A consumer brand for radio-control flyers wants a nano digital hobby servo: a small actuator that turns an arm to the angle its receiver commands. Its customers fly light model aeroplanes and electric helicopters, where every gram counts and the bay is already cut. They expect a crisp neutral, an arm that cannot wind right round, and a servo they can open after a crash. It flies outdoors in dry, dusty air, holds a steady pushrod load for minutes and stalls for seconds.

The brand has it made under contract by a precision plastics moulder with a small electronics line. The moulder's tools carry two slides at most, and assembly is by hand with small presses.

| Need | Target or limit |
|---|---|
| Volume | 100,000 a year |
| Airframe cut-out | 22.2 × 11.4 mm; lead fed through first |
| Mounting | two 2 mm screws, 28 mm apart, in grommets with a 4.6 mm neck |
| Depth below mounting face | 16 mm at most |
| Mass with arm, lead and plug | 11 g at most |
| Supply | 4.8 to 6 V; 4.2 W at most |
| Stall torque at 6 V | 0.167 N m |
| Speed at 6 V | 545°/s |
| Working load | 7 N from a 1 mm wire pushrod, 8 mm from the axis |
| Travel | 60° each way on 1 to 2 ms pulses; stopped before 100° |
| Lost motion at the arm | 1.5° at most |
| Arm fitting | the brand's 15-tooth, 3.9 mm spline |
| Receiver | three 0.64 mm square pins at 2.54 mm pitch, keyed on the signal side; plugs side by side at the same pitch |
| Factory cost | US$5.50 at most |

---

The working load is small: 7 N at 8 mm is 0.056 N m. Stall sizes the parts. There 0.167 N m puts 21 N on the pushrod, and everything from the motor to the arm must carry it. The cut-out sets the plan. I take a body 21.8 × 11 mm, which leaves 0.2 mm all round.

**Motor and sensor side by side**

With 0.9 mm walls I have about 9 mm of clear width. A round 10 mm motor does not fit, but a can with flats 8 mm apart does. I buy a brushed three-pole motor, 10 × 8 × 9 mm, with its brass pinion fitted. It gives 1.2 mN m at stall and 21,000 rpm free, and draws 0.7 A at 6 V.

The position sensor has to sit on the output axis. Stacking it on the motor would add its 3.2 mm to a body that already reaches 14 mm below the mounting face, and 17.2 mm breaks the 16 mm limit. So motor and sensor stand side by side under a common deck, with the control board flat beneath both. A magnetic sensor would not wear, but it costs more and steadies nothing. A 5 kΩ potentiometer has a 1.5 mm hardened shaft that also carries the lower end of the output gear. Its 220° track covers 180° between stops.

**Finding 204 to 1 in an 11 mm case**

A wheel can have a tip radius of about 4.55 mm. At module 0.3 that means 28 to 30 teeth, and an 11-tooth pinion leaves 0.6 mm of plastic round a 1.5 mm pin. Three such meshes give 30/11 × 30/11 × 28/11 = 18.9. One fine mesh in front of them, 9 teeth into 44 at module 0.2, would bring the total to 93 and about half the torque. I therefore use two fine meshes, 9:22 and 10:44, and reach 204 in five stages.

Six separate axes in a row would span 26.5 mm between centres, longer than the case. Instead the gears alternate between two axes 6 mm apart. Gears 2 and 4 turn on a steel pin; gear 3 idles on the potentiometer's shaft under the output gear. Only gear 1 needs a short pin of its own.

Torque at the output is 1.2 mN m × 0.93 through the bridge × 204 × 0.76 through greased meshes and bores = 0.173 N m. That leaves only 0.006 N m in hand, so lithium grease on teeth, bores and end faces is part of the specification. At 545°/s the motor turns 18,500 rpm, 88% of its free speed, which leaves it 0.14 mN m for drag.

The last mesh is the hard one. 0.167 N m at a working radius of 4.31 mm is 39 N along the pitch circle, or 42 N on the flank. Its face is 4.25 mm wide, against 0.6 mm in the first stage. I estimate about 85 MPa at its roots and up to 100 MPa in the stage before, against a breaking stress near 130 MPa in glass-filled plastic. Gear 3, gear 4 and the output gear are therefore filled. Gears 1 and 2 are unfilled, at 40 to 60 MPa. Acetal yields near 65 MPa, so gear 2 isn't shown to hold: its strength when warm must be worked out before release, and glass added if it falls short. Meshing gears are of unlike plastics, to limit wear: nylon, acetal, filled nylon, filled PBT, filled nylon.

Brass would be stronger. But the three slow wheels hold about 58 mm² × 6.9 mm = 400 mm³, which is 3.4 g in brass against 0.55 g in filled nylon. That takes the servo past 12 g, and cut gears would strain the cost as well.

The gear pin sees 42 N some 2.3 mm below its upper seat, on an 8.8 mm span: 42 × 6.5 × 2.3 / 8.8 = 71 N mm, or 215 MPa. Hardened steel, which yields well above 1,000 MPa, takes that easily, provided both ends are held, so the top case has a seat for the pin inside a small boss.

**The output and its stops**

The pushrod pulls about 6 mm above the output's upper support, and the lower one is about 9 mm below that. At stall the pushrod alone loads the upper support with 21 × (1 + 6/9.25) = 35 N. A greased plain bore of 4 mm at a friction of 0.1 would lose 7 N mm, more than my whole margin. So the output gets one open 4 × 7 × 2 mm ball bearing, pressed into a collar on the top case. The cost aim stops me there: the other gears run on their own bores.

A lug on the output gear runs in a track inside the collar and meets a shoulder 90° each way. At stall it takes 42 N on 0.7 × 1.1 mm of contact, or 54 MPa. The collar wall beside it is 0.5 mm. A push on the arm goes through gear 3 to a boss on the deck after 0.1 mm, while the potentiometer's shaft can float 0.3 mm, so the wiper is spared.

**Three shells from simple moulds**

At 100,000 a year all three shells are injection moulded in PA6-GF30, stiff enough to hold gear centres with thin walls. A milled aluminium middle would cost machining time on every piece. The upper seam lies at the mounting face. The top case holds the gear room, the bearing and both forked tabs; the middle case holds the deck; the bottom closes over the board. Walls lean 0.55° from the upper seam, so none of the shells needs a slide. Four 1.2 × 17 mm screws pass up from below and reach 3.6 mm into the top case, where they cut their own thread. A stepped lip hinders dust at the lower seam. The spigot at the upper seam is interrupted beside the gears, the open bearing has no seal, and nothing keeps water out.

The gears need finer tools. Gears 1 to 4 have 0.03 mm of play in their bores and the last two meshes 0.02 mm of backlash, so these bores are formed on ground core pins.

**Board, lead and plug**

The two-sided FR4 board is soldered straight onto the terminals of motor and potentiometer, so no wires run between them. Under the potentiometer's shaft there is 5.5 mm of height for the regulator and a bulk capacitor. The flat three-core lead leaves through a TPE sleeve that the closing case squeezes onto it. The plug is 2.5 mm thick, so plugs should fit side by side at 2.54 mm.

**Order of assembly**

The motor goes up into the middle case and both pins are pressed down to its face. The potentiometer follows from below, then gears 1 to 4, greased. The output gear is pressed on with the shaft's tail on an anvil. The top case comes down with its bearing, and the gear pin enters its seat before the idler pin reaches its own. Then come board, sleeve, bottom, screws, label and arm. To reach the gears after a crash, the owner takes off the arm and four screws.

**Check against the brief**

- Cut-out: met by the rigid body, 21.8 × 11 mm. The sleeve stands out near the base and must go through first with the servo tilted; that fit is to be tested.
- Mounting: met, 28 mm pitch and 4.6 mm seats.
- Depth: met, 14 mm, with the screw heads sunk.
- Mass: met, 9.5 g against 11 g.
- Supply and power: to be tested. The motor's rating of 6 V × 0.7 A = 4.2 W is the limit itself; the bridge's loss should bring the draw at stall to about 3.9 W, which leaves little for the motor's spread.
- Stall torque: 0.173 N m calculated; to be tested. Dry gears would miss it.
- Speed: to be tested.
- Working load: torque met, a third of stall; the motor's heating over minutes, and in a stall of some seconds, is to be tested. The arm's holes are 1.05 mm, since 1 mm holes would have no play on 1 mm wire. The 0.05 mm lets the arm swing 0.05/8 rad = 0.36° before the wire follows; 0.1 mm would let it swing 0.72° and use up the limit on lost motion.
- Travel: stops met, 90° against 100°. The 60° on 1 to 2 ms pulses rests on the controller's program, which isn't in the model yet and must be written and tested.
- Lost motion: to be tested. The last mesh and its bore give 0.05/4.31 rad = 0.66°, and earlier stages bring it to about 1°. With the wire's 0.36° in the arm it is about 1.4°, which leaves little for wear.
- Arm fitting: met, 15 teeth on 3.9 mm.
- Receiver: pins, pitch and key met. Plugs side by side have only 0.04 mm between them, so that fit is to be tested on moulded parts.
- Slides: met; two at most, in the plug's mould.
- Volume: to be tested. It means 400 servos on each of 250 days, and the time for hand assembly is not yet measured.
- Cost: not costed. Bought parts, moulding and assembly must be added up against US$5.50 before tools are ordered. Moulded gears, a single ball bearing, the brushed motor and the potentiometer serve it.

Three weak spots stay open. The output's bearing is open, so dust can reach it and the gears; it must give way to a shielded one, 2.5 mm wide, in a collar 0.5 mm taller, with the spline and arm raised as much to clear it, and the upper seam needs a seal. Tooth roots have a reserve of only about 1.3 at stall, and gear 2 has less; fatigue from repeated stalls is still to be calculated, and may call for wider faces. The stop lug has little over the blow of a full-speed run into the stop, so that needs an endurance test, and a thicker lug and collar if they crack.

design.py (build123d, millimetres) builds the pieces and their assembly, and ends with product, the parts list, where each made piece names the folder of its shop programs. Its other words: bodies: what moves as one, the first standing still; joins: how the copies of a body hold; joints: a tree, each at 0 in the pose drawn; stops: copies that meet at the end of a range; couples: gears, screws, belts and cables; cables: drawn only; order: each copy with the way it comes from, and how far; show: about six seconds of the product at work; stands: false if it is held, hung or bolted down; mounted: what a wall, door or bench holds; yearly: how many are made in a year; spec: the ratings, loads, sizes and flows of such a product; drives: what moves each axis; tools: tool points with their payload. Part 1 of 2:

FILE: design.py
"""Nano digital hobby servo: three moulded shells, five spur stages, motor, potentiometer, control board, lead and plug."""

from math import acos, copysign, cos, degrees, pi, radians, sin, tan
from typing import NamedTuple

from build123d import *


def step(point, distance, angle):
    """The point that lies at this distance and angle from another."""
    return point[0] + distance * cos(radians(angle)), point[1] + distance * sin(radians(angle))


# ---------------------------------------------------------------- case
LENGTH, WIDTH, HEIGHT, CORNER_R = 21.8, 11, 19.8, 0.8
DRAFT = 0.55  # each way from the upper seam
SEAM_Z = 14
STEP_X, STEP_HIGH_Z, STEP_LOW_Z = 2, 8.1, 6.5  # the lower seam steps down under the motor
WALL, GEAR_WALL, FLOOR, RIB = 0.9, 0.75, 0.8, 0.8
LIP, LIP_H, SEAM_PLAY = 0.45, 0.6, 0.05  # rebate of the lower seam
SPIGOT, SPIGOT_H, SPIGOT_DRAFT, SPIGOT_LOW_H, SPIGOT_GAP_L = 0.6, 0.8, 5, 0.3, 6.4  # pilot of the top case
EDGE_R, INSIDE_R, LEAD_IN, FINE_LEAD_IN = 0.2, 0.3, 0.3, 0.15
TURRET_R, TURRET_Z = 5.55, 23
COLLAR_R, COLLAR_Z, COLLAR_CHAMFER = 5, 25.3, 0.8
LOBE_R, BOSS_R, BOSS_Z = 3, 1.35, 24.4
BEVEL_X, BEVEL_Z, FACET_X, FACET_Y = 9.7, 18.8, 4, 5
TAB_SPAN, TAB_Z, TAB_CORNER_R, TAB_TIP_R, TAB_COVE = 31.4, 15.9, 0.5, 0.3, 0.6
SEAT_PITCH, SEAT_D = 28, 4.6  # open seats for 2 mm screws in servo grommets
GUSSET_W, GUSSET_Z, GUSSET_TOP_X, GUSSET_FOOT_X, GUSSET_R = 1.2, 17.1, 12.6, 13.2, 0.4
LABEL_X, LABEL_L, LABEL_W, LABEL_R, LABEL_T = 6.7, 5.4, 9.8, 0.3, 0.1
SCREW_X, SCREW_Y, COLUMN_R = 9.6, 4.2, 1.3
SCREW_D, SCREW_L, SCREW_HEAD_D, SCREW_HEAD_H = 1.2, 17, 1.8, 0.5
SCREW_HOLE, SCREW_PILOT, PILOT_Z, HEAD_SEAT_D, HEAD_SEAT_Z = 1.3, 1.05, 18.2, 1.9, 0.6
SCREWS = [(sx * SCREW_X, sy * SCREW_Y) for sx in (-1, 1) for sy in (-1, 1)]
ROOF_Z, CEILING_Z = HEIGHT - FLOOR, 22.3  # inside of deck and turret
TURRET_ROOM_R, LOBE_ROOM_R = 4.8, 2.28


# ---------------------------------------------------------------- gear train, 204 : 1
def involute(angle):
    return tan(angle) - angle


class Stage(NamedTuple):
    module: float
    angle: float  # pressure angle
    pinion: int
    wheel: int
    centres: float
    shift: float  # of the pinion; the wheel takes what the centres leave
    backlash: float
    pinion_foot_r: float  # where the flank runs into the round root
    pinion_tip_r: float
    wheel_foot_r: float
    wheel_tip_r: float
    z: float  # underside of the wheel
    face: float

    @property
    def ratio(self):
        return self.wheel / self.pinion

    @property
    def wheel_shift(self):
        count, alpha = self.pinion + self.wheel, radians(self.angle)
        working = acos(self.module * count * cos(alpha) / (2 * self.centres))
        return count * (involute(working) - involute(alpha)) / (2 * tan(alpha)) - self.shift


# Every mesh has a contact ratio of 1.3. Teeth, bores, pins and thrust faces run in plastic-safe lithium grease.
# Root stress at stall, notch included, with one tooth bearing: 40 to 60 MPa in the unfilled fast gears,
# 80 to 100 MPa in the three slow ones, which are glass filled for that and break at 130.
STAGES = [
    Stage(0.2, 25, 9, 22, 3.1, 0.45, 0.03, 0.8, 1.16, 2.01, 2.34, 12.65, 0.6),  # motor pinion to gear 1
    Stage(0.2, 25, 10, 44, 5.4, 0.4, 0.03, 0.89, 1.25, 4.18, 4.55, 13.55, 0.8),  # gear 1 to gear 2
    Stage(0.3, 25, 11, 30, 6, 0.3, 0.03, 1.51, 2.02, 4.1, 4.53, 14.65, 0.9),  # gear 2 to gear 3
    Stage(0.3, 25, 11, 30, 6, 0.15, 0.02, 1.5, 2, 4.1, 4.54, 15.9, 1.75),  # gear 3 to gear 4
    Stage(0.3, 20, 11, 28, 6, 0.35, 0.02, 1.55, 2.06, 4.02, 4.52, 17.9, 4.25),  # gear 4 to output gear
]
TIP_GAP, END_PLAY, BORE_PLAY = 0.15, 0.05, 0.03  # three end plays in each stack; the wheels' faces, 0.25 to 0.35 apart, clear them and the tilt
PRESS, FINE_PRESS, SLIP = 0.02, 0.01, 0.01  # on the diameter; these bores are formed on ground core pins
GATE_RADII, GATE_D, GATE_SEAT_D, GATE_SEAT_H = (1.3, 2.6, 2.8, 2.8, 3.2), 0.4, 0.8, 0.15  # gates of the five moulded gears, sunk clear of the next wheel
GATE_COUNTS = (3, 3, 3, 3, 1)  # the output gear's only weld line lies behind its lug, where no tooth works
AXIS_A = (-5.3, 0)  # output, gear 3 and potentiometer
AXIS_B = step(AXIS_A, STAGES[4].centres, 0)  # gears 2 and 4, under the boss
IDLER_ANGLE, MOTOR_ANGLE = 24, 238.5
AXIS_C = step(AXIS_B, STAGES[1].centres, IDLER_ANGLE)  # gear 1
AXIS_M = step(AXIS_C, STAGES[0].centres, MOTOR_ANGLE)  # motor
DECK_UNDER_Z, DECK_Z = 11.7, 12.5
PIN_D, PIN_L, PIN_BOSS_R, PIN_CHAMFER, PIN_LEAD_IN, PIN_END_GAP = 1.5, 12, 1.7, 0.1, 0.25, 0.1
IDLER_PIN_D, IDLER_PIN_L, IDLER_BOSS_R = 0.8, 4, 1
POST_R, POST_Z = 1.3, 14.75  # the gear pin is in its seat and clocks the top case before the idler pin reaches this post
GEAR_TOPS = [z - END_PLAY for z in (POST_Z, STAGES[3].z, STAGES[4].z, CEILING_Z)]  # gears 1 to 4, under what keeps them down
THRUST_Z, THRUST_R, THRUST_X = STAGES[2].z - END_PLAY, 2.3, 0.8  # the deck's boss under gear 3, open toward gear 2

# ---------------------------------------------------------------- output
TRAVEL, COMMANDED = 90, 60  # each way: to the stops, and by the pulses
BEARING_BORE, BEARING_D, BEARING_W, BEARING_Z = 4, 7, 2, 22.7  # MR74, open
BEARING_SHOULDER_D, BEARING_LIP_D, BEARING_RACES = 4.7, 6, (5.4, 5.5)
CORING_D, CORING_HUB_D, CORING_DEPTH = 5.2, 3.4, 2.2
KEY_RIB_Y, KEY_RIB_H = 0.4, 0.12
LUG_INNER_R, LUG_R, LUG_TOP_Z, LUG_HALF_ANGLE = 3.65, 4.35, 23.4, 25  # the stop lug stands beside the bearing
LUG_FOOT_Z, LUG_ROOT_R = BEARING_Z - END_PLAY - TIP_GAP, 0.1  # its foot runs in under the bearing to the shoulder
SPLINE_D, SPLINE_ROOT_D, SPLINE_TEETH = 3.9, 3.4, 15  # 15-tooth micro servo spline
SPLINE_Z, SHAFT_TOP_Z, SPLINE_GRIP = 25.2, 28.9, 0.03  # the horn is a tight push fit
HORN_ANGLE, HORN_R, HORN_T, HORN_Z, HORN_TOP_Z = 45, 9.7, 1.3, 25.6, 30.3
ARM_ROOT_W, ARM_TIP_W, ARM_TIP_R, ARM_ROOT_R, HUB_D = 5.6, 3.5, 1.2, 1, 7.2
HORN_HOLES, HORN_HOLE_D = (6, 8), 1.05  # for 1 mm pushrod wire, which must turn in them
HORN_RIM_D, HORN_RIM_H, HORN_RECESS_D, HORN_RECESS_H = 5.6, 0.3, 4.3, 0.3
HORN_SCREW_D, HORN_SCREW_L, HORN_SCREW_HEAD_D, HORN_SCREW_HEAD_H = 2, 5, 4, 1
HORN_SCREW_PILOT, HORN_PILOT_DEPTH = 1.7, 4.5

# ---------------------------------------------------------------- motor, potentiometer and board
BOARD_Z, BOARD_T, BOARD_W = 1.9, 0.6, 8.8
BOARD_X0, BOARD_X1, BOARD_NOTCH_X, BOARD_NOTCH_Y, BOARD_CHAMFER = -9.1, 9.7, 8.1, 2.7, 0.6
BOARD_TOP_Z = BOARD_Z + BOARD_T
LEDGE_X, LEDGE_Y, LEDGE_GAP = (-6.5, 6.5), 3.9, 0.3  # the gap takes the scatter of motor, board and shells
MOTOR_D, MOTOR_FLATS, MOTOR_L = 10, 8, 9
MOTOR_BOSS_D, MOTOR_BOSS_H, MOTOR_SHAFT_D = 3, 0.6, 0.8
MOTOR_TAIL_D, MOTOR_TAIL_H, KEEP_OUT_D = 2, DECK_UNDER_Z - MOTOR_L - BOARD_TOP_Z, 3  # the end cap's nylon boss stands on bare laminate
MOTOR_TAB_PITCH, MOTOR_TAB_W, MOTOR_TAB_T, MOTOR_TAB_HOLE = 7, 0.6, 0.15, 0.8
ARMATURE_D, ARMATURE_L, ARMATURE_Z, ARMATURE_SLOT, COMMUTATOR_D = 5.8, 4.8, -5.8, (2, 0.6), 1.8
MOTOR_ROOM_D, MOTOR_ROOM_Z, MOTOR_BUSH_L, UNIT_PLAY = 6.2, (-7.8, -0.6), 0.8, 0.02
MOTOR_PINION_Z, MOTOR_PINION_L = 12.4, 0.9
POT_D, POT_FLATS, POT_H, POT_BUSH_D = 8.2, 7, 3.2, 2.5
POT_SHAFT_D, POT_SHAFT_FLAT, POT_FLAT_Z, POT_SHAFT_TOP_Z, POT_TAIL_H = 1.5, 1.15, 21, 23.6, 0.5
POT_ROOM_D, POT_ROOM_Z, POT_ROOM_H, WIPER_D = 5.6, -2.4, 1.4, 5.2
POT_FLOAT = 0.3  # each way, on the wiper's leaf springs; the output meets the thrust boss after 0.1 and the bearing after 0.05
POT_PIN_X, POT_PIN_PITCH, POT_PIN_D, POT_PIN_HOLE = 2.8, 2, 0.4, 0.6
LEG_END_Z = BOARD_Z - 0.4
POCKET_PLAY, POCKET_DEPTH, POT_RIB_Y, MOTOR_RIB_X = 0.06, 3, 1.3, 2
MOTOR_TABS = [(AXIS_M[0] + s * MOTOR_TAB_PITCH / 2, AXIS_M[1]) for s in (-1, 1)]
POT_PINS = [(AXIS_A[0] + POT_PIN_X, k * POT_PIN_PITCH) for k in (-1, 0, 1)]
LEAD_PAD_X, LEAD_PAD_PITCH = -7.5, 1.3

# ---------------------------------------------------------------- sleeve, lead and plug
WIRE_D, SLEEVE_Z = 0.9, 2.9
SLEEVE_L, SLEEVE_TIP, SLEEVE_ROOT = 6.7, (3.9, 2.1), (4.9, 3.2)
SLEEVE_COLLAR_L, SLEEVE_COLLAR = 1.6, (5.4, 3.9)
SLEEVE_NECK, SLEEVE_FLANGE, SLEEVE_FLANGE_L = (4, 2.2), (5, 3.2), 0.7
SLEEVE_SLOT, SLEEVE_SQUEEZE = (3 * WIRE_D + 0.1, WIRE_D - 0.15), 0.2  # the shut case squeezes the neck onto the lead
NOTCH_W, NOTCH_DRAFT = 4.6, 3
NOTCH_Z, TONGUE_Z = (SLEEVE_Z + s * (SLEEVE_NECK[1] - SLEEVE_SQUEEZE) / 2 for s in (-1, 1))
COIL_AT, COIL_R, COIL_PITCH, COIL_TURNS, FAN_L = (-25.5, -5.7), 5.6, 0.95, 3, 4.2
PLUG_PITCH, PLUG_PIN = 2.54, 0.64  # receiver header: 2.54 mm pitch, 0.64 mm square pins
PLUG_L, PLUG_W, PLUG_H = 10, 7.9, 2.5
PLUG_AT, PLUG_ANGLE = (-16.6, -12.8), -8  # middle of its rear edge
PLUG_EAR_L, PLUG_EAR_W, PLUG_KEY_L, PLUG_KEY_W, PLUG_KEY_H = 1.2, 0.6, 6, 0.8, 0.8
PLUG_CHAMFER, PLUG_KEY_X, PLUG_FUNNEL = 0.25, 3.6, 1.4
PLUG_NOSE, PLUG_CELL, FUNNEL_ANGLE = 0.8, (1.9, 1.55), 17
LATCH_X, LATCH_L, LATCH_W, LATCH_PLAY = 4.3, 3.6, 1.1, 0.2
CONTACT_L, CONTACT_BOX, CONTACT_BOX_L, CONTACT_T = 8.4, (1.55, 1.3), 4.6, 0.15
LANCE_L, LANCE_W, LANCE_H = 3.6, 0.8, 0.45  # long enough to spring back from the cell into its window


# ================================================================ outlines
UPRIGHT = (Align.CENTER, Align.CENTER, Align.MIN)


def plane(z):
    return Plane.XY.offset(z)


def lean(z):
    """How far the case's drafted wall stands in at this height."""
    return abs(z - SEAM_Z) * tan(radians(DRAFT))


def case_outline(z, inset=0):
    inset += lean(z)
    with BuildSketch(plane(z)) as outline:
        RectangleRounded(LENGTH - 2 * inset, WIDTH - 2 * inset, max(CORNER_R - inset, 0.3))
    return outline.sketch


def column_outlines(ends, play=0):
    """The screw columns in the corners at these ends of the case."""
    with BuildSketch() as columns:
        with Locations([(e * (SCREW_X + COLUMN_R), s * (SCREW_Y + COLUMN_R)) for e in ends for s in (-1, 1)]):
            RectangleRounded(4 * COLUMN_R + 2 * play, 4 * COLUMN_R + 2 * play, COLUMN_R + play)
    return columns.sketch


def lower_room(z):
    """The room for motor, potentiometer and board."""
    with BuildSketch(plane(z)) as room:
        Rectangle(LENGTH - 2 * WALL, WIDTH - 2 * WALL)
        add(column_outlines((-1, 1)), mode=Mode.SUBTRACT)
        fillet(room.vertices().filter_by(lambda v: abs(v.X) > LENGTH / 2 - WALL - 0.01 or abs(v.Y) > WIDTH / 2 - WALL - 0.01), INSIDE_R)
    return room.sketch


def gear_room(z, inset=0):
    """The room for the gears: round about the output, square between the far screw columns."""
    half, end = WIDTH / 2 - GEAR_WALL, LENGTH / 2 - GEAR_WALL
    with BuildSketch(plane(z)) as room:
        with Locations(AXIS_A):
            Circle(TURRET_ROOM_R)
            Rectangle(end - AXIS_A[0], 2 * half, align=(Align.MIN, Align.CENTER))
        add(column_outlines((1,)), mode=Mode.SUBTRACT)
        if inset:
            offset(amount=-inset, kind=Kind.INTERSECTION)
    return room.sketch


def above_step(drop=0, play=0):
    """Side view of all that lies above the lower seam."""
    high, low, riser = STEP_HIGH_Z - drop, STEP_LOW_Z - drop, STEP_X - play
    with BuildSketch(Plane.XZ) as side:
        Polygon((-LENGTH, high), (riser, high), (riser, low), (LENGTH, low), (LENGTH, HEIGHT), (-LENGTH, HEIGHT), align=None)
    return side.sketch


def cable_notch(z, play=0):
    """End view of the notch from the lower seam down to this height."""
    with BuildSketch(Plane.YZ.offset(-SCREW_X)) as notch:
        with Locations((0, STEP_HIGH_Z)):
            Trapezoid(NOTCH_W + 2 * play, STEP_HIGH_Z - z, 90 - NOTCH_DRAFT, rotation=180, align=(Align.CENTER, Align.MIN))
    return notch.sketch


def circles(z, radius, *centres):
    with BuildSketch(plane(z)) as holes:
        with Locations(*centres):
            Circle(radius)
    return holes.sketch


def sector(z, centre, radius, half_angle):
    """A sector about the -x direction."""
    ends = [step(centre, radius, 180 + s * half_angle) for s in (-1, 0, 1)]
    with BuildSketch(plane(z)) as fan:
        with BuildLine():
            Polyline(ends[2], centre, ends[0])
            ThreePointArc(*ends)
        make_face()
    return fan.sketch


def teeth(stage, driver, z=0):
    """Involute outline of a stage's pinion (driver) or wheel, with a tooth on +x and full round roots, tangent to the flanks."""
    m, alpha = stage.module, radians(stage.angle)
    count, shift = (stage.pinion, stage.shift) if driver else (stage.wheel, stage.wheel_shift)
    foot_r, top_r = (stage.pinion_foot_r, stage.pinion_tip_r) if driver else (stage.wheel_foot_r, stage.wheel_tip_r)
    base_r, thickness = m * count / 2 * cos(alpha), m * (pi / 2 + 2 * shift * tan(alpha)) - stage.backlash / 2

    def pressure(r):
        return acos(min(base_r / r, 1))

    def half_angle(r):
        return degrees(thickness / (m * count) + involute(alpha) - involute(pressure(r)))

    half_gap = radians(180 / count - half_angle(foot_r))
    root_r = foot_r * (cos(pressure(foot_r)) - sin(half_gap)) / cos(pressure(foot_r) + half_gap)
    radii = [foot_r + (top_r - foot_r) * (k / 6) ** 1.5 for k in range(7)]
    with BuildSketch(plane(z)) as outline:
        with BuildLine():
            for middle in (k * 360 / count for k in range(count)):
                rising = [step((0, 0), r, middle - half_angle(r)) for r in radii]
                falling = [step((0, 0), r, middle + half_angle(r)) for r in reversed(radii)]
                Spline(*rising)
                ThreePointArc(rising[-1], step((0, 0), top_r, middle), falling[0])
                Spline(*falling)
                ThreePointArc(falling[-1], step((0, 0), root_r, middle + 180 / count), step((0, 0), foot_r, middle + 360 / count - half_angle(foot_r)))
        make_face()
    return outline.sketch


def serration(z, angle, grip=0):
    """The output spline, or the socket that is so much smaller."""
    pitch = 360 / SPLINE_TEETH
    corners = [(SPLINE_ROOT_D, -0.4), (SPLINE_D, -0.12), (SPLINE_D, 0.12), (SPLINE_ROOT_D, 0.4)]
    with BuildSketch(plane(z)) as outline:
        Polygon(*[step((0, 0), (d - grip) / 2, angle + (k + part) * pitch) for k in range(SPLINE_TEETH) for d, part in corners], align=None)
    return outline.sketch


def flatted(z, diameter, across):
    """A shaft's section with one flat, on +x."""
    with BuildSketch(plane(z)) as section:
        Circle(diameter / 2)
        with Locations((across, 0)):
            Rectangle(diameter, diameter, mode=Mode.SUBTRACT)
    return section.sketch


def drafted(outline, height, angle=DRAFT):
    """The outline extruded up or down, its sides leaning in by the draft."""
    with BuildPart() as prism:
        extrude(outline, height)
        start = Plane(origin=(0, 0, outline.bounding_box().min.Z), z_dir=(0, 0, height))
        draft(prism.faces().filter_by(Plane.XY, reverse=True), start, angle)
    return prism.part


def cored(outline, depth, angle=DRAFT):
    """A drafted room whose far end is rounded into its walls."""
    with BuildPart() as room:
        add(drafted(outline, depth, angle))
        fillet(room.edges().group_by(Axis.Z)[-1 if depth > 0 else 0], EDGE_R)
    return room.part


def seat(centre, diameter, mouth_z, end_z, lead_in=FINE_LEAD_IN):
    """A plain bore with a lead-in at its mouth."""
    with BuildPart() as bore:
        with Locations(Plane(origin=(*centre, mouth_z), x_dir=(0, 1, 0), z_dir=(0, 0, copysign(1, end_z - mouth_z)))):
            Cylinder(diameter / 2, abs(end_z - mouth_z), align=UPRIGHT)
            Cone(diameter / 2 + lead_in, diameter / 2, lead_in, align=UPRIGHT)
    return bore.part


def round_edges(part, z, radius, centre):
    """The circular edges of this radius about a centre, at this height."""
    return [e for e in part.edges().filter_by(GeomType.CIRCLE) if abs(e.radius - radius) < 0.04 and (e.arc_center - Vector(*centre, z)).length < 0.01]


def level_edges(part, z):
    return part.edges().filter_by(lambda e: abs(e.bounding_box().min.Z - z) < 1e-3 and abs(e.bounding_box().max.Z - z) < 1e-3)


# ================================================================ case
def make_top_case():
    with BuildPart() as top:
        # body, with the bevel at the motor end and the two facets that run out into it
        add(drafted(case_outline(SEAM_Z), HEIGHT - SEAM_Z))
        split(bisect_by=Plane((BEVEL_X, 0, HEIGHT), z_dir=(HEIGHT - BEVEL_Z, 0, LENGTH / 2 - BEVEL_X)), keep=Keep.BOTTOM)
        for s in (-1, 1):
            point = Vector(FACET_X, s * WIDTH / 2, HEIGHT)
            normal = (Vector(LENGTH / 2, s * WIDTH / 2, BEVEL_Z) - point).cross(Vector(BEVEL_X, s * FACET_Y, HEIGHT) - point)
            split(bisect_by=Plane(point, z_dir=normal * -s), keep=Keep.BOTTOM)
        fillet(top.edges().filter_by(lambda e: e.bounding_box().min.Z > BEVEL_Z - 0.1), EDGE_R)

        # turret and lobe, flush with the walls
        with BuildPart():
            for centre, radius in ((AXIS_A, TURRET_R), (AXIS_B, LOBE_R)):
                with BuildPart() as drum:
                    add(drafted(circles(HEIGHT - 2 * EDGE_R, radius, centre), TURRET_Z - HEIGHT + 2 * EDGE_R))
                    fillet(level_edges(drum, TURRET_Z), EDGE_R)
            add(drafted(case_outline(SEAM_Z), COLLAR_Z - SEAM_Z), mode=Mode.INTERSECT)
        add(drafted(circles(TURRET_Z, COLLAR_R, AXIS_A), COLLAR_Z - TURRET_Z))
        chamfer(round_edges(top, COLLAR_Z, COLLAR_R, AXIS_A), COLLAR_CHAMFER)
        add(drafted(circles(TURRET_Z, BOSS_R, AXIS_B), BOSS_Z - TURRET_Z))
        fillet(round_edges(top, BOSS_Z, BOSS_R, AXIS_B), EDGE_R)

        # forked tabs, each with a cove and two rounded gussets at its root
        with BuildSketch(plane(SEAM_Z), mode=Mode.PRIVATE) as tabs:
            RectangleRounded(TAB_SPAN, WIDTH, TAB_CORNER_R)
            with GridLocations(SEAT_PITCH, 0, 2, 1):
                Circle(SEAT_D / 2, mode=Mode.SUBTRACT)
            fillet(tabs.vertices().filter_by(lambda v: abs(v.Y) < SEAT_D / 2 and abs(v.X) > SEAT_PITCH / 2), TAB_TIP_R)
        with BuildPart() as plate:
            add(drafted(tabs.sketch, TAB_Z - SEAM_Z))
            fillet(level_edges(plate, TAB_Z), EDGE_R)
        with BuildPart() as gussets:
            with BuildSketch(Plane.XZ):
                half = [(GUSSET_FOOT_X, SEAM_Z), (GUSSET_FOOT_X, TAB_Z), (GUSSET_TOP_X, GUSSET_Z)]
                Polygon(*half, *[(-x, z) for x, z in reversed(half)], align=None)
            extrude(amount=WIDTH, both=True)
            add(drafted(tabs.sketch, HEIGHT - SEAM_Z), mode=Mode.INTERSECT)
            Box(TAB_SPAN, WIDTH - 2 * GUSSET_W, HEIGHT, align=UPRIGHT, mode=Mode.SUBTRACT)
            fillet(gussets.edges().filter_by(lambda e: e.center().Z > TAB_Z - 1 and e.bounding_box().max.Z > TAB_Z + 0.1), GUSSET_R)
        with BuildSketch(Plane.XZ):
            with Locations((LENGTH / 2 - lean(TAB_Z), TAB_Z)):
                Rectangle(2 * TAB_COVE, 2 * TAB_COVE)
                with Locations((TAB_COVE, TAB_COVE)):
                    Circle(TAB_COVE, mode=Mode.SUBTRACT)
            mirror(about=Plane.YZ)
        extrude(amount=WIDTH / 2 - GUSSET_W / 2, both=True)

        # room for the gears, following the bevel and rising into turret and lobe
        with BuildPart(mode=Mode.SUBTRACT):
            add(drafted(gear_room(SEAM_Z), ROOF_Z - SEAM_Z))
            split(bisect_by=Plane((BEVEL_X - GEAR_WALL / 2, 0, ROOF_Z), z_dir=(HEIGHT - BEVEL_Z, 0, LENGTH / 2 - BEVEL_X)), keep=Keep.BOTTOM)
            add(cored(circles(ROOF_Z, TURRET_ROOM_R - lean(ROOF_Z), AXIS_A), CEILING_Z - ROOF_Z))
            add(drafted(circles(ROOF_Z, LOBE_ROOM_R, AXIS_B), CEILING_Z - ROOF_Z))

        # press seat of the bearing, and the track whose ends stop the output's lug
        track_z, bearing_top_z = LUG_TOP_Z + TIP_GAP, BEARING_Z + BEARING_W
        add(seat(AXIS_A, BEARING_D - PRESS, CEILING_Z, bearing_top_z, FINE_LEAD_IN), mode=Mode.SUBTRACT)
        extrude(circles(CEILING_Z, BEARING_LIP_D / 2, AXIS_A), COLLAR_Z - CEILING_Z, mode=Mode.SUBTRACT)
        with BuildPart(mode=Mode.SUBTRACT):
            extrude(circles(CEILING_Z, LUG_R + TIP_GAP, AXIS_A), track_z - CEILING_Z)
            add(seat(AXIS_A, BEARING_D - PRESS, track_z, bearing_top_z, FINE_LEAD_IN))
            extrude(sector(CEILING_Z, AXIS_A, TURRET_R, TRAVEL + LUG_HALF_ANGLE), COLLAR_Z - CEILING_Z, mode=Mode.INTERSECT)

        # post over gear 1, relieved for the wheel of gear 4
        with BuildPart():
            add(drafted(circles(ROOF_Z, POST_R, AXIS_C), POST_Z - ROOF_Z))
            add(drafted(circles(POST_Z, STAGES[3].wheel_tip_r + TIP_GAP + lean(STAGES[4].z), AXIS_B), ROOF_Z - POST_Z), mode=Mode.SUBTRACT)

        # seats of both gear pins and pilots of the case screws
        add(seat(AXIS_B, PIN_D + SLIP, CEILING_Z, DECK_UNDER_Z + PIN_L + PIN_END_GAP, PIN_LEAD_IN), mode=Mode.SUBTRACT)
        add(seat(AXIS_C, IDLER_PIN_D + SLIP, POST_Z, DECK_UNDER_Z + IDLER_PIN_L + PIN_END_GAP), mode=Mode.SUBTRACT)
        extrude(circles(SEAM_Z, SCREW_PILOT / 2, *SCREWS), PILOT_Z - SEAM_Z, mode=Mode.SUBTRACT)
        chamfer([e for at in SCREWS for e in round_edges(top, SEAM_Z, SCREW_PILOT / 2, at)], LEAD_IN)
    return top.part


def make_middle_case():
    with BuildPart() as middle:
        # walls down to the stepped seam, and the lip that enters the bottom case
        add(drafted(case_outline(SEAM_Z), -SEAM_Z))
        extrude(above_step(), WIDTH, both=True, mode=Mode.INTERSECT)
        with BuildPart():
            extrude(case_outline(STEP_HIGH_Z, LIP + SEAM_PLAY), -STEP_HIGH_Z)
            extrude(above_step(LIP_H), WIDTH, both=True, mode=Mode.INTERSECT)
            extrude(column_outlines((-1, 1), SEAM_PLAY), SEAM_Z, mode=Mode.SUBTRACT)

        # tongue that closes the cable notch above the sleeve
        with BuildPart():
            add(drafted(case_outline(SEAM_Z), TONGUE_Z - SEAM_Z))
            extrude(cable_notch(TONGUE_Z), -LENGTH / 2, mode=Mode.INTERSECT)

        # room under the gear deck, with ribs that hold motor and potentiometer by their flats
        add(cored(lower_room(TONGUE_Z), DECK_UNDER_Z - TONGUE_Z), mode=Mode.SUBTRACT)
        pot_side, motor_side = POT_FLATS / 2 + POCKET_PLAY, AXIS_M[1] + MOTOR_FLATS / 2 + POCKET_PLAY

        def guides(point):
            return abs(abs(point.X - AXIS_A[0]) - pot_side) < 0.01 or abs(point.Y - motor_side) < 0.01 or abs(point.X - AXIS_A[0] - pot_side - RIB) < 0.01

        with BuildSketch(plane(DECK_UNDER_Z)):
            with Locations((AXIS_A[0] + pot_side, 0)):
                Rectangle(RIB, WIDTH - WALL, align=(Align.MIN, Align.CENTER))
            with Locations([(AXIS_A[0] - pot_side, s * POT_RIB_Y) for s in (-1, 1)]):
                Rectangle(LENGTH / 2 - WALL / 2 + AXIS_A[0] - pot_side, RIB, align=(Align.MAX, Align.CENTER))
            with Locations([(AXIS_M[0] + s * MOTOR_RIB_X, motor_side) for s in (-1, 1)]):
                Rectangle(RIB, WIDTH / 2 - WALL / 2 - motor_side, align=(Align.CENTER, Align.MIN))
        extrude(amount=-POCKET_DEPTH)
        chamfer(level_edges(middle, DECK_UNDER_Z - POCKET_DEPTH).filter_by(lambda e: guides(e.center())), LEAD_IN)
        with BuildSketch(plane(DECK_UNDER_Z)):  # the cross rib stays clear of the motor's can
            with Locations(AXIS_M):
                Circle(MOTOR_D / 2 + 2 * POCKET_PLAY)
                Rectangle(2 * MOTOR_D, MOTOR_FLATS / 2, mode=Mode.INTERSECT)
        extrude(amount=-POCKET_DEPTH, mode=Mode.SUBTRACT)

        # gear deck inside a spigot for the top case, which is low under the wheel of gear 3 and open beside gears 1 and 2
        add(drafted(gear_room(SEAM_Z, SEAM_PLAY), SPIGOT_H, SPIGOT_DRAFT))
        extrude(gear_room(DECK_Z, SEAM_PLAY + SPIGOT), HEIGHT - DECK_Z, mode=Mode.SUBTRACT)
        with Locations((*AXIS_B, SEAM_Z + SPIGOT_LOW_H)):
            Box(LENGTH, WIDTH, SPIGOT_H, align=(Align.MAX, Align.CENTER, Align.MIN), mode=Mode.SUBTRACT)
        with Locations((*AXIS_B, DECK_Z)):
            Box(SPIGOT_GAP_L, WIDTH - 2 * GEAR_WALL, HEIGHT, align=UPRIGHT, mode=Mode.SUBTRACT)
        with Locations((AXIS_C[0], 0, DECK_Z)):
            Box(2 * (SCREW_X - COLUMN_R - AXIS_C[0]), WIDTH / 2 - GEAR_WALL, HEIGHT, align=(Align.CENTER, Align.MIN, Align.MIN), mode=Mode.SUBTRACT)

        # bosses and seats of the four axes; the tall boss takes a push on the horn off the potentiometer
        extrude(circles(DECK_Z, THRUST_R, AXIS_A), THRUST_Z - DECK_Z)
        with Locations((AXIS_A[0] + THRUST_X, 0, STAGES[1].z - LEAD_IN)):
            Box(THRUST_R, 2 * THRUST_R, HEIGHT, align=(Align.MIN, Align.CENTER, Align.MIN), mode=Mode.SUBTRACT)
        extrude(circles(DECK_Z, PIN_BOSS_R, AXIS_B), STAGES[1].z - END_PLAY - DECK_Z)
        extrude(circles(DECK_Z, IDLER_BOSS_R, AXIS_C), STAGES[0].z - END_PLAY - DECK_Z)
        add(seat(AXIS_A, POT_BUSH_D - PRESS, DECK_UNDER_Z, THRUST_Z, LEAD_IN), mode=Mode.SUBTRACT)
        add(seat(AXIS_M, MOTOR_BOSS_D - PRESS, DECK_UNDER_Z, DECK_Z), mode=Mode.SUBTRACT)
        add(seat(AXIS_B, PIN_D - FINE_PRESS, STAGES[1].z - END_PLAY, DECK_UNDER_Z), mode=Mode.SUBTRACT)
        add(seat(AXIS_C, IDLER_PIN_D - FINE_PRESS, STAGES[0].z - END_PLAY, DECK_UNDER_Z, PIN_CHAMFER), mode=Mode.SUBTRACT)
        extrude(circles(0, SCREW_HOLE / 2, *SCREWS), SEAM_Z, mode=Mode.SUBTRACT)
    return middle.part


def make_bottom_case():
    with BuildPart() as bottom:
        add(drafted(case_outline(SEAM_Z), -SEAM_Z))
        fillet(level_edges(bottom, 0), EDGE_R)
        extrude(above_step(play=SEAM_PLAY), WIDTH, both=True, mode=Mode.SUBTRACT)

        # rebate, room and cable notch
        with BuildPart(mode=Mode.SUBTRACT):
            extrude(case_outline(STEP_HIGH_Z, LIP), -STEP_HIGH_Z)
            extrude(above_step(LIP_H + TIP_GAP, SEAM_PLAY), WIDTH, both=True, mode=Mode.INTERSECT)
            extrude(column_outlines((-1, 1)), SEAM_Z, mode=Mode.SUBTRACT)
        add(cored(lower_room(STEP_HIGH_Z), FLOOR - STEP_HIGH_Z), mode=Mode.SUBTRACT)
        extrude(cable_notch(NOTCH_Z, SEAM_PLAY), -LENGTH / 2, mode=Mode.SUBTRACT)

        # ledges that catch the board's edges in a knock; it hangs on its soldered terminals
        for s in (-1, 1):
            with Locations([(x, s * (LEDGE_Y + WALL / 2), FLOOR) for x in LEDGE_X]):
                Box(RIB, WALL, BOARD_Z - LEDGE_GAP - FLOOR, align=UPRIGHT)

        # screw holes with seats for the heads
        with Locations(Plane(origin=(0, 0, 0), z_dir=(0, 0, -1))):
            with Locations(*SCREWS):
                CounterBoreHole(SCREW_HOLE / 2, HEAD_SEAT_D / 2, HEAD_SEAT_Z)
    return bottom.part


def make_label():
    with BuildPart() as label:
        with BuildSketch():
            RectangleRounded(LABEL_L, LABEL_W, LABEL_R)
        extrude(amount=LABEL_T)
    return label.part


# ================================================================ gears
def gate_places(number):
    return PolarLocations(GATE_RADII[number - 1], GATE_COUNTS[number - 1])


def gate_seats(number):
    with BuildPart() as seats:
        with gate_places(number):
            Cone(GATE_SEAT_D / 2 + GATE_SEAT_H / 3, GATE_SEAT_D / 2, GATE_SEAT_H, align=UPRIGHT)
    return seats.part


def compound_gear(number, shaft_d):
    """The wheel of one stage under the pinion of the next; z = 0 is the wheel's underside."""
    driven, driving = STAGES[number - 1], STAGES[number]
    height = GEAR_TOPS[number - 1] - driven.z
    with BuildPart() as gear:
        extrude(teeth(driven, driver=False), driven.face)
        extrude(teeth(driving, driver=True, z=driven.face), height - driven.face)
        add(seat((0, 0), shaft_d + BORE_PLAY, 0, height), mode=Mode.SUBTRACT)
        add(gate_seats(number), mode=Mode.SUBTRACT)
    return gear.part


def make_gear_1():
    return compound_gear(1, IDLER_PIN_D)


def make_gear_2():
    return compound_gear(2, PIN_D)


def make_gear_3():
    return compound_gear(3, POT_SHAFT_D)


def make_gear_4():
    return compound_gear(4, PIN_D)


def make_motor_pinion():
    """It comes on the motor's shaft."""
    with BuildPart() as pinion:
        extrude(teeth(STAGES[0], driver=True), MOTOR_PINION_L)
        Hole(MOTOR_SHAFT_D / 2)
    return pinion.part


def make_output_gear():
    """z = 0 is the wheel's underside."""
    stage = STAGES[4]
    with BuildPart() as gear:
        extrude(teeth(stage, driver=False), stage.face)
        with BuildSketch(Plane.XZ):  # shoulder and journal for the bearing, whose chamfer the spline leads onto it
            Rectangle(BEARING_SHOULDER_D / 2, BEARING_Z - END_PLAY - stage.z, align=Align.MIN)
            Rectangle((BEARING_BORE - SLIP) / 2, SPLINE_Z - stage.z, align=Align.MIN)
        revolve()
        with BuildPart():  # spline with a lead-in
            extrude(serration(SPLINE_Z - stage.z, HORN_ANGLE), SHAFT_TOP_Z - SPLINE_Z)
            with Locations((0, 0, SHAFT_TOP_Z - stage.z)):
                Cone(SPLINE_ROOT_D / 2 - 0.1 + SPLINE_D, SPLINE_ROOT_D / 2 - 0.1, SPLINE_D, align=(Align.CENTER, Align.CENTER, Align.MAX), mode=Mode.INTERSECT)
        with BuildPart():  # stop lug on its foot, rooted in the teeth that never mesh and rounded at the root of both faces
            extrude(sector(0, (0, 0), LUG_R, LUG_HALF_ANGLE), LUG_TOP_Z - stage.z)
            extrude(circles(LUG_FOOT_Z - stage.z, LUG_INNER_R, (0, 0)), LUG_TOP_Z - LUG_FOOT_Z, mode=Mode.SUBTRACT)
        fillet(level_edges(gear, stage.face).filter_by(GeomType.LINE), LUG_ROOT_R)
        with BuildSketch(mode=Mode.PRIVATE) as coring:  # between hub and rim
            Circle(CORING_D / 2)
            Circle(CORING_HUB_D / 2, mode=Mode.SUBTRACT)
        add(cored(coring.sketch, CORING_DEPTH, 3), mode=Mode.SUBTRACT)
        add(gate_seats(5), mode=Mode.SUBTRACT)

        # pressed on the potentiometer's shaft until its end bottoms, inside the bearing; the full round bore takes the side load
        key_z, end_z = POT_FLAT_Z + TIP_GAP - stage.z, POT_SHAFT_TOP_Z - stage.z
        add(seat((0, 0), POT_SHAFT_D - FINE_PRESS, 0, key_z, LEAD_IN), mode=Mode.SUBTRACT)
        extrude(flatted(0, POT_SHAFT_D - FINE_PRESS, POT_SHAFT_FLAT - FINE_PRESS), end_z, mode=Mode.SUBTRACT)
        with BuildSketch(plane(key_z)):  # two crush ribs keep the flat tight in a bore that comes out large; they bear only the wiper's drag
            with Locations([(POT_SHAFT_FLAT - POT_SHAFT_D / 2, s * KEY_RIB_Y) for s in (-1, 1)]):
                RegularPolygon(KEY_RIB_H, 4)
        extrude(amount=end_z - key_z)
        add(seat((0, 0), HORN_SCREW_PILOT, SHAFT_TOP_Z - stage.z, SHAFT_TOP_Z - HORN_PILOT_DEPTH - stage.z), mode=Mode.SUBTRACT)
    return gear.part


def pin(diameter, length):
    with BuildPart() as rod:
        Cylinder(diameter / 2, length, align=UPRIGHT)
        chamfer(rod.edges().filter_by(GeomType.CIRCLE), PIN_CHAMFER)
    return rod.part


def make_gear_pin():
    return pin(PIN_D, PIN_L)


def make_idler_pin():
    return pin(IDLER_PIN_D, IDLER_PIN_L)


# ================================================================ horn
def make_horn():
    """z = 0 is the hub's underside."""
    height = HORN_TOP_Z - HORN_Z
    with BuildPart() as horn:
        with BuildSketch(plane(height - HORN_T)) as arms:
            with PolarLocations(0, 4):
                Polygon((0, -ARM_ROOT_W / 2), (HORN_R, -ARM_TIP_W / 2), (HORN_R, ARM_TIP_W / 2), (0, ARM_ROOT_W / 2), align=None)
            fillet(arms.vertices().filter_by(lambda v: Vector(v).length > HORN_R), ARM_TIP_R)
            fillet(arms.vertices().filter_by(lambda v: Vector(v).length < HUB_D), ARM_ROOT_R)
        extrude(amount=HORN_T)
        fillet(horn.edges().group_by(Axis.Z)[-1], EDGE_R)
        add(drafted(circles(height - HORN_T, HUB_D / 2, (0, 0)), HORN_T - height))
        extrude(circles(height, HORN_RIM_D / 2, (0, 0)), HORN_RIM_H)  # rim round the screw's head
        fillet(horn.edges().group_by(Axis.Z)[-1], EDGE_R)
        extrude(serration(0, 0, SPLINE_GRIP), SHAFT_TOP_Z - HORN_Z, mode=Mode.SUBTRACT)
        Cone(SPLINE_D / 2 + LEAD_IN, SPLINE_D / 2 + LEAD_IN - 1, 1, align=UPRIGHT, mode=Mode.SUBTRACT)
        with Locations((0, 0, height + HORN_RIM_H)):
            CounterBoreHole(HORN_SCREW_D / 2 + 0.1, HORN_RECESS_D / 2, HORN_RECESS_H + HORN_RIM_H)
            for radius in HORN_HOLES:
                with PolarLocations(radius, 4):
                    Hole(HORN_HOLE_D / 2)
    return horn.part


# ================================================================ sleeve and plug
def make_sleeve():
    """Along x; x = 0 is the outside of the case's wall."""

    def section(x, size, radius=0.4):
        with BuildSketch(Plane.YZ.offset(x)) as outline:
            RectangleRounded(*size, radius)
        return outline.sketch

    with BuildPart() as sleeve:
        loft([section(-SLEEVE_L, SLEEVE_TIP), section(-SLEEVE_COLLAR_L, SLEEVE_ROOT)], ruled=True)
        extrude(section(0, SLEEVE_COLLAR), -SLEEVE_COLLAR_L)
        extrude(section(0, SLEEVE_NECK, 0.2), WALL + END_PLAY)  # neck and inner flange
        extrude(section(WALL + END_PLAY, SLEEVE_FLANGE), SLEEVE_FLANGE_L)
        extrude(section(0, SLEEVE_SLOT, 0.3), SLEEVE_L, both=True, mode=Mode.SUBTRACT)
    return sleeve.part


def make_plug_housing():
    """Along x from its rear face; the key runs on the signal side."""
    cells = [(k * PLUG_PITCH, PLUG_H / 2) for k in (-1, 0, 1)]
    low = (Align.MIN, Align.CENTER, Align.MIN)
    with BuildPart() as plug:
        Box(PLUG_L, PLUG_W, PLUG_H, align=low)
        chamfer(plug.edges().group_by(Axis.X)[-1], PLUG_CHAMFER)
        Box(PLUG_EAR_L, PLUG_W + 2 * PLUG_EAR_W, PLUG_H, align=low)
        with Locations((PLUG_KEY_X, -PLUG_W / 2, 0)):
            Box(PLUG_KEY_L, 2 * PLUG_KEY_W, PLUG_KEY_H, align=low)
        with BuildSketch(Plane.YZ):  # cells for the contacts
            with Locations(*cells):
                Rectangle(*PLUG_CELL)
        extrude(amount=PLUG_L - PLUG_NOSE, taper=DRAFT, mode=Mode.SUBTRACT)
        with BuildSketch(Plane.YZ.offset(PLUG_L)):  # funnels for the header's pins
            with Locations(*cells):
                Rectangle(PLUG_FUNNEL, PLUG_FUNNEL)
        extrude(amount=-PLUG_NOSE, taper=FUNNEL_ANGLE, mode=Mode.SUBTRACT)
        with Locations([(LATCH_X, y, 0) for y, _ in cells]):  # windows for the contacts' lances
            Box(LATCH_L, LATCH_W, PLUG_H / 2, align=low, mode=Mode.SUBTRACT)
    return plug.part


def make_contact():
    """Crimp socket for a 0.64 mm square pin, along x from its wire end."""
    box_x, under = CONTACT_L - CONTACT_BOX_L, -CONTACT_BOX[1] / 2
    lance_x = LATCH_X - (PLUG_L - PLUG_NOSE - CONTACT_L) + LATCH_PLAY
    with BuildPart() as contact:
        with BuildSketch(Plane.YZ.offset(box_x)):
            Rectangle(*CONTACT_BOX)
            Rectangle(PLUG_PIN, PLUG_PIN, mode=Mode.SUBTRACT)
        extrude(amount=CONTACT_BOX_L)
        with BuildSketch(Plane.YZ):  # crimp barrel
            Circle(WIRE_D / 2 + CONTACT_T)
            Circle(WIRE_D / 2, mode=Mode.SUBTRACT)
        extrude(amount=box_x)
        with BuildSketch(Plane.XZ):  # lance
            Polygon((lance_x, under - LANCE_H), (lance_x + LANCE_L, under), (lance_x + LANCE_L, under + CONTACT_T), (lance_x, under + CONTACT_T), align=None)
        extrude(amount=LANCE_W / 2, both=True)
    return contact.part


# ================================================================ board and bought units
def board_outline():
    """Corners of the board, notched for the screw columns."""
    half = [(BOARD_X1, BOARD_NOTCH_Y), (BOARD_NOTCH_X + BOARD_CHAMFER, BOARD_NOTCH_Y), (BOARD_NOTCH_X, BOARD_NOTCH_Y + BOARD_CHAMFER), (BOARD_NOTCH_X, BOARD_W / 2),
            (-BOARD_NOTCH_X, BOARD_W / 2), (-BOARD_NOTCH_X, BOARD_NOTCH_Y + BOARD_CHAMFER), (-BOARD_NOTCH_X - BOARD_CHAMFER, BOARD_NOTCH_Y), (BOARD_X0, BOARD_NOTCH_Y)]
    return half + [(x, -y) for x, y in reversed(half)]


def make_board():
    with BuildPart() as board:
        with BuildSketch():
            Polygon(*board_outline(), align=None)
        extrude(amount=BOARD_T)
        with Locations(*MOTOR_TABS):
            Hole(MOTOR_TAB_HOLE / 2)
        with Locations(*POT_PINS):
            Hole(POT_PIN_HOLE / 2)
    return board.part


def make_motor():
    """Flat-sided can, closed by a nylon end cap with a boss and two solder tabs; z = 0 is the front face."""
    with BuildPart() as motor:
        with BuildSketch():
            Circle(MOTOR_D / 2)
            Rectangle(MOTOR_D, MOTOR_FLATS, mode=Mode.INTERSECT)
        extrude(amount=-MOTOR_L)
        fillet(motor.edges().group_by(Axis.Z)[-1], 0.4)
        extrude(circles(0, MOTOR_BOSS_D / 2, (0, 0)), MOTOR_BOSS_H)
        extrude(circles(-MOTOR_L, MOTOR_TAIL_D / 2, (0, 0)), -MOTOR_TAIL_H)
        with BuildSketch(plane(-MOTOR_L)):
            with GridLocations(MOTOR_TAB_PITCH, 0, 2, 1):
                Rectangle(MOTOR_TAB_T, MOTOR_TAB_W)
        extrude(amount=LEG_END_Z - BOARD_TOP_Z - MOTOR_TAIL_H)
        low, high = MOTOR_ROOM_Z  # room for the armature, between its two bushes
        extrude(circles(low, MOTOR_ROOM_D / 2, (0, 0)), high - low, mode=Mode.SUBTRACT)
        extrude(circles(low - MOTOR_BUSH_L, (MOTOR_SHAFT_D + UNIT_PLAY) / 2, (0, 0)), HEIGHT, mode=Mode.SUBTRACT)
    return motor.part


def make_motor_rotor():
    """Shaft, commutator and three-pole armature."""
    low, high = MOTOR_ROOM_Z
    foot_z, end_z = low - MOTOR_BUSH_L + END_PLAY, MOTOR_PINION_Z + MOTOR_PINION_L - DECK_UNDER_Z
    with BuildPart() as rotor:
        extrude(circles(foot_z, MOTOR_SHAFT_D / 2, (0, 0)), end_z - foot_z)
        chamfer(rotor.edges().group_by(Axis.Z)[-1], PIN_CHAMFER)
        extrude(circles(low + END_PLAY, COMMUTATOR_D / 2, (0, 0)), high - low - 2 * END_PLAY)
        with BuildSketch(plane(ARMATURE_Z)):
            Circle(ARMATURE_D / 2)
            with PolarLocations(ARMATURE_D / 2 - 0.3, 3):
                Rectangle(*ARMATURE_SLOT, mode=Mode.SUBTRACT)
        extrude(amount=ARMATURE_L)
    return rotor.part


def make_potentiometer():
    """Flat-sided body with a brass bush and three long terminals; z = 0 is the face under the deck."""
    with BuildPart() as pot:
        with BuildSketch():
            Circle(POT_D / 2)
            Rectangle(POT_FLATS, POT_D, mode=Mode.INTERSECT)
        extrude(amount=-POT_H)
        chamfer(pot.edges().group_by(Axis.Z)[-1], 0.3)
        extrude(circles(0, POT_BUSH_D / 2, (0, 0)), THRUST_Z - TIP_GAP - DECK_UNDER_Z)
        extrude(circles(-POT_H, POT_PIN_D / 2, *[(x - AXIS_A[0], y) for x, y in POT_PINS]), LEG_END_Z - DECK_UNDER_Z + POT_H)
        Hole((POT_SHAFT_D + UNIT_PLAY) / 2)
        extrude(circles(POT_ROOM_Z, POT_ROOM_D / 2, (0, 0)), POT_ROOM_H, mode=Mode.SUBTRACT)
    return pot.part


def make_potentiometer_shaft():
    """Wiper disc and flatted shaft; the tail stands out under the body, so that an anvil takes the force of pressing the output gear on."""
    tail_z, flat_z = -POT_H - POT_TAIL_H, POT_FLAT_Z - DECK_UNDER_Z
    with BuildPart() as shaft:
        extrude(circles(POT_ROOM_Z + POT_FLOAT, WIPER_D / 2, (0, 0)), POT_ROOM_H - 2 * POT_FLOAT)
        extrude(circles(tail_z, POT_SHAFT_D / 2, (0, 0)), flat_z - tail_z)
        extrude(flatted(flat_z, POT_SHAFT_D, POT_SHAFT_FLAT), POT_SHAFT_TOP_Z - POT_FLAT_Z)
        chamfer(shaft.edges().group_by(Axis.Z)[-1], FINE_LEAD_IN)
    return shaft.part


def ring(bore, diameter):
    """A ring of the bearing, without balls or cage."""
    with BuildPart() as race:
        Cylinder(diameter / 2, BEARING_W, align=UPRIGHT)
        Hole(bore / 2)
        chamfer(race.edges().filter_by(GeomType.CIRCLE), 0.1)
    return race.part


def make_bearing_inner():
    return ring(BEARING_BORE, BEARING_RACES[0])


def make_bearing_outer():
    return ring(BEARING_RACES[1], BEARING_D)


def tapping_screw(d, length, head_d, head_h):
    """Domed head with a cross recess; z = 0 is the face that bears."""
    with BuildPart() as screw:
        with BuildSketch(Plane.XZ):
            with BuildLine():
                Polyline((0, head_h), (0, -length), (0.35 * d, -length), (d / 2, 0.3 * d - length), (d / 2, 0), (head_d / 2, 0), (head_d / 2, 0.4 * head_h))
                TangentArc((0, head_h), (head_d / 2, 0.4 * head_h), tangent=(1, 0))
            make_face()
        revolve()
        with BuildSketch(plane(head_h)):
            Rectangle(1.1 * d, 0.28 * d)
            Rectangle(0.28 * d, 1.1 * d)
        extrude(amount=-0.8 * head_h, taper=12, mode=Mode.SUBTRACT)
    return screw.part


def make_case_screw():
    return tapping_screw(SCREW_D, SCREW_L, SCREW_HEAD_D, SCREW_HEAD_H)


def make_horn_screw():
    return tapping_screw(HORN_SCREW_D, HORN_SCREW_L, HORN_SCREW_HEAD_D, HORN_SCREW_HEAD_H)


# ================================================================ assembly
def meshed(stage, toward, wheel_angle):
    """The angle at which a pinion that lies in this direction from its wheel meshes with it."""
    return (toward + 180 - (180 - stage.wheel * (toward - wheel_angle)) / stage.pinion) % 360

TURN_4 = meshed(STAGES[4], 0, 0)
TURN_3 = meshed(STAGES[3], 180, TURN_4)
TURN_2 = meshed(STAGES[2], 0, TURN_3)
TURN_1 = meshed(STAGES[1], IDLER_ANGLE, TURN_2)
TURN_M = meshed(STAGES[0], MOTOR_ANGLE, TURN_1)
PLUG_PLACE = Location((*PLUG_AT, 0), (0, 0, PLUG_ANGLE))
SLEEVE_X = -LENGTH / 2 + lean(SLEEVE_Z + SLEEVE_COLLAR[1] / 2)

if __name__ == "__main__":
    case_screw, contact = make_case_screw(), make_contact()
    assembly = Compound(children=[
        Location((0, 0, 0)) * make_middle_case(),  # Middle case-1
        Location((0, 0, 0)) * make_top_case(),  # Top case-1
        Location((0, 0, 0)) * make_bottom_case(),  # Bottom case-1
        *[Location((x, y, HEAD_SEAT_Z), (180, 0, 0)) * case_screw for x, y in SCREWS],  # Case screw
        Location((LABEL_X, 0, HEIGHT)) * make_label(),  # Label-1
        Location((*AXIS_M, DECK_UNDER_Z)) * make_motor(),  # Motor-1
        Location((*AXIS_M, DECK_UNDER_Z)) * make_motor_rotor(),  # Motor rotor-1
        Location((*AXIS_M, MOTOR_PINION_Z), (0, 0, TURN_M)) * make_motor_pinion(),  # Motor pinion-1
        Location((*AXIS_A, DECK_UNDER_Z)) * make_potentiometer(),  # Potentiometer-1
        Location((*AXIS_A, DECK_UNDER_Z)) * make_potentiometer_shaft(),  # Potentiometer shaft-1
        Location((0, 0, BOARD_Z)) * make_board(),  # Board-1
        Location((*AXIS_B, DECK_UNDER_Z)) * make_gear_pin(),  # Gear pin-1
        Location((*AXIS_C, DECK_UNDER_Z)) * make_idler_pin(),  # Idler pin-1
        Location((*AXIS_C, STAGES[0].z), (0, 0, TURN_1)) * make_gear_1(),  # Gear 1-1
        Location((*AXIS_B, STAGES[1].z), (0, 0, TURN_2)) * make_gear_2(),  # Gear 2-1
        Location((*AXIS_A, STAGES[2].z), (0, 0, TURN_3)) * make_gear_3(),  # Gear 3-1
        Location((*AXIS_B, STAGES[3].z), (0, 0, TURN_4)) * make_gear_4(),  # Gear 4-1
        Location((*AXIS_A, STAGES[4].z)) * make_output_gear(),  # Output gear-1
        Location((*AXIS_A, BEARING_Z)) * make_bearing_inner(),  # Bearing inner ring-1
        Location((*AXIS_A, BEARING_Z)) * make_bearing_outer(),  # Bearing outer ring-1
        Location((*AXIS_A, HORN_Z), (0, 0, HORN_ANGLE)) * make_horn(),  # Horn-1
        Location((*AXIS_A, HORN_TOP_Z - HORN_RECESS_H), (0, 0, HORN_ANGLE + 20)) * make_horn_screw(),  # Horn screw-1
        Location((SLEEVE_X, 0, SLEEVE_Z)) * make_sleeve(),  # Cable sleeve-1
        PLUG_PLACE * make_plug_housing(),  # Plug housing-1
        *[PLUG_PLACE * Location((PLUG_L - PLUG_NOSE - CONTACT_L, k * PLUG_PITCH, PLUG_H / 2)) * contact for k in (-1, 0, 1)],  # Socket contact
    ])


# ================================================================ product
def core(k):
    """The way of one core of the flat lead (1 black, 0 red, -1 white): pad, sleeve, coil, plug."""
    way = [((LEAD_PAD_X, k * LEAD_PAD_PITCH, BOARD_TOP_Z + WIRE_D / 2), (-1, 0, 0)),
           ((SLEEVE_X + WALL, k * WIRE_D, SLEEVE_Z), (-1, 0, 0)),
           ((SLEEVE_X - SLEEVE_L, k * WIRE_D, SLEEVE_Z), (-1, 0, 0))]
    for angle in range(0, 360 * COIL_TURNS - 60, 60):  # wound on edge, black on top
        radius = COIL_R - COIL_PITCH * angle / 360
        way.append(((*step(COIL_AT, radius, 90 + angle), (1.5 + k) * WIRE_D), (*step((0, 0), 1, 181 + angle), 0)))
    inner_r = COIL_R - COIL_PITCH * COIL_TURNS
    for angle, radius, z, roll, heading, climb in ((95, inner_r, 2.1, 70, 190, 0.35), (165, inner_r - 0.3, 3.2, 30, 265, 0.2), (280, 4.6, 3.3, 0, 320, 0)):
        x, y = step(step(COIL_AT, radius, angle), k * WIRE_D * cos(radians(roll)), heading + 90)  # out over the turns, rolling flat
        way.append(((x, y, z + k * WIRE_D * sin(radians(roll))), (*step((0, 0), 1, heading), climb)))
    for x, pitch, z, climb in ((-FAN_L, WIRE_D, 2.4, -0.35), (0.5, PLUG_PITCH, PLUG_H / 2, 0), (3, PLUG_PITCH, PLUG_H / 2, 0)):  # split at the plug
        way.append((tuple((PLUG_PLACE * Location((x, k * pitch, z))).position), (*step((0, 0), 1, PLUG_ANGLE), climb)))
    return [["case", [round(v, 3) for v in point], [round(v, 3) for v in direction]] for point, direction in way]


def hinge(name, axis, z):
    return {"name": name, "type": "hinge", "on": "case", "moves": name, "at": [*axis, z], "axis": [0, 0, 1]}


def thread(d, pitch, length):
    return [{"male": True, "d": d, "pitch": -pitch, "from": [0, 0, 0], "to": [0, 0, -length]}]


def put(copies, way, travel):
    return {"put": copies, "from": way, "travel": travel}


UP, DOWN = [0, 0, 1], [0, 0, -1]
CASE_GREY = "#454845 plastic"
MOTOR = "brushed three-pole DC motor, flat can 10 x 8 x 9, nylon end cap, 6 V 0.7 A, 21000 rpm, 1.2 mN m stall, 0.8 mm shaft with brass pinion fitted, 9 teeth module 0.2"
POTENTIOMETER = "servo potentiometer 5 kohm linear, 8 mm, 220 deg track, floating flatted 1.5 mm shaft of hardened stainless steel"
BEARING = "ball bearing MR74 open 4 x 7 x 2"
STALL = 0.167  # N m at 6 V: 1.2 mN m x 0.93 through the bridge x 204 x 0.76 through five greased meshes and their bores is 0.173

product = {
    "name": "Nano digital hobby servo",
    "yearly": 100000,
    "pieces": {
        "Top case": {"folder": "top_case", "material": "PA6-GF30", "finish": CASE_GREY},
        "Middle case": {"folder": "middle_case", "material": "PA6-GF30", "finish": CASE_GREY},
        "Bottom case": {"folder": "bottom_case", "material": "PA6-GF30", "finish": CASE_GREY},
        "Label": {"folder": "label", "material": "PET", "finish": "#c8c8c4 plastic"},
        "Gear 1": {"folder": "gear_1", "material": "PA6", "finish": "#eee8d5 plastic"},  # PA66
        "Gear 2": {"folder": "gear_2", "material": "acetal (POM)", "finish": "white plastic"},
        "Gear 3": {"folder": "gear_3", "material": "PA6-GF30", "finish": "#eee8d5 plastic"},  # PA66-GF30
        "Gear 4": {"folder": "gear_4", "material": "PBT-GF30", "finish": "white plastic"},
        "Output gear": {"folder": "output_gear", "material": "PA6-GF30", "finish": "#eee8d5 plastic"},  # PA66-GF30
        "Horn": {"folder": "horn", "material": "PA6", "finish": "#ececea plastic"},
        "Cable sleeve": {"folder": "cable_sleeve", "material": "TPE", "finish": CASE_GREY},
        "Plug housing": {"folder": "plug_housing", "material": "PA6", "finish": "#221e1c plastic"},
        "Board": {"folder": "board", "material": "FR4", "finish": "green"},
        "Gear pin": {"bought": "hardened and ground pin 1.5 x 12", "material": "steel", "finish": "steel", "grams": 0.17},
        "Idler pin": {"bought": "hardened and ground pin 0.8 x 4", "material": "steel", "finish": "steel", "grams": 0.02},
        "Motor": {"bought": MOTOR, "material": "steel", "finish": "zinc steel", "grams": 1.9},
        "Motor rotor": {"bought": MOTOR, "material": "steel", "finish": "steel", "grams": 0.8},
        "Motor pinion": {"bought": MOTOR, "material": "brass C360", "finish": "brass", "grams": 0.02},
        "Potentiometer": {"bought": POTENTIOMETER, "material": "PBT-GF30", "finish": "green plastic", "grams": 0.4},
        "Potentiometer shaft": {"bought": POTENTIOMETER, "material": "stainless steel 420", "finish": "steel", "grams": 0.2},
        "Bearing inner ring": {"bought": BEARING, "material": "steel", "finish": "steel", "grams": 0.1},
        "Bearing outer ring": {"bought": BEARING, "material": "steel", "finish": "steel", "grams": 0.15},
        "Case screw": {"bought": "self-tapping pan head screw 1.2 x 17, cross recess", "material": "steel", "finish": "zinc steel", "grams": 0.14, "threads": thread(SCREW_D, 0.3, SCREW_L)},
        "Horn screw": {"bought": "self-tapping truss head screw 2 x 5, cross recess", "material": "steel", "finish": "blackened steel", "grams": 0.15, "threads": thread(HORN_SCREW_D, 0.5, HORN_SCREW_L)},
        "Socket contact": {"bought": "crimp socket contact 2.54 mm, 3 A, for 0.64 mm pins, with a locking lance 3.6 mm long", "material": "phosphor bronze", "finish": "gold", "grams": 0.05},
    },
    "bodies": {
        "case": ["Middle case-1"],
        "output": ["Output gear-1", "Horn-1", "Horn screw-1", "Potentiometer shaft-1", "Bearing inner ring-1"],
        "gear 4": ["Gear 4-1"],
        "gear 3": ["Gear 3-1"],
        "gear 2": ["Gear 2-1"],
        "gear 1": ["Gear 1-1"],
        "rotor": ["Motor rotor-1", "Motor pinion-1"],
    },
    "joins": [
        ["Motor-1", "Middle case-1", "press"],
        ["Motor-1", "Middle case-1", "glue"],
        ["Potentiometer-1", "Middle case-1", "press"],
        ["Board-1", "Motor-1", "solder"],
        ["Board-1", "Potentiometer-1", "solder"],
        ["Gear pin-1", "Middle case-1", "press"],
        ["Idler pin-1", "Middle case-1", "press"],
        ["Potentiometer shaft-1", "Output gear-1", "press"],
        ["Bearing outer ring-1", "Top case-1", "press"],
        ["Horn-1", "Output gear-1", "press"],
        ["Label-1", "Top case-1", "glue"],
        *[[f"Socket contact-{n}", "Plug housing-1", "snap"] for n in (1, 2, 3)],
    ],
    "joints": [
        {**hinge("output", AXIS_A, BEARING_Z + BEARING_W / 2), "range": [-TRAVEL, TRAVEL]},
        hinge("gear 4", AXIS_B, STAGES[3].z),
        hinge("gear 3", AXIS_A, STAGES[2].z),
        hinge("gear 2", AXIS_B, STAGES[1].z),
        hinge("gear 1", AXIS_C, STAGES[0].z),
        hinge("rotor", AXIS_M, DECK_UNDER_Z),
    ],
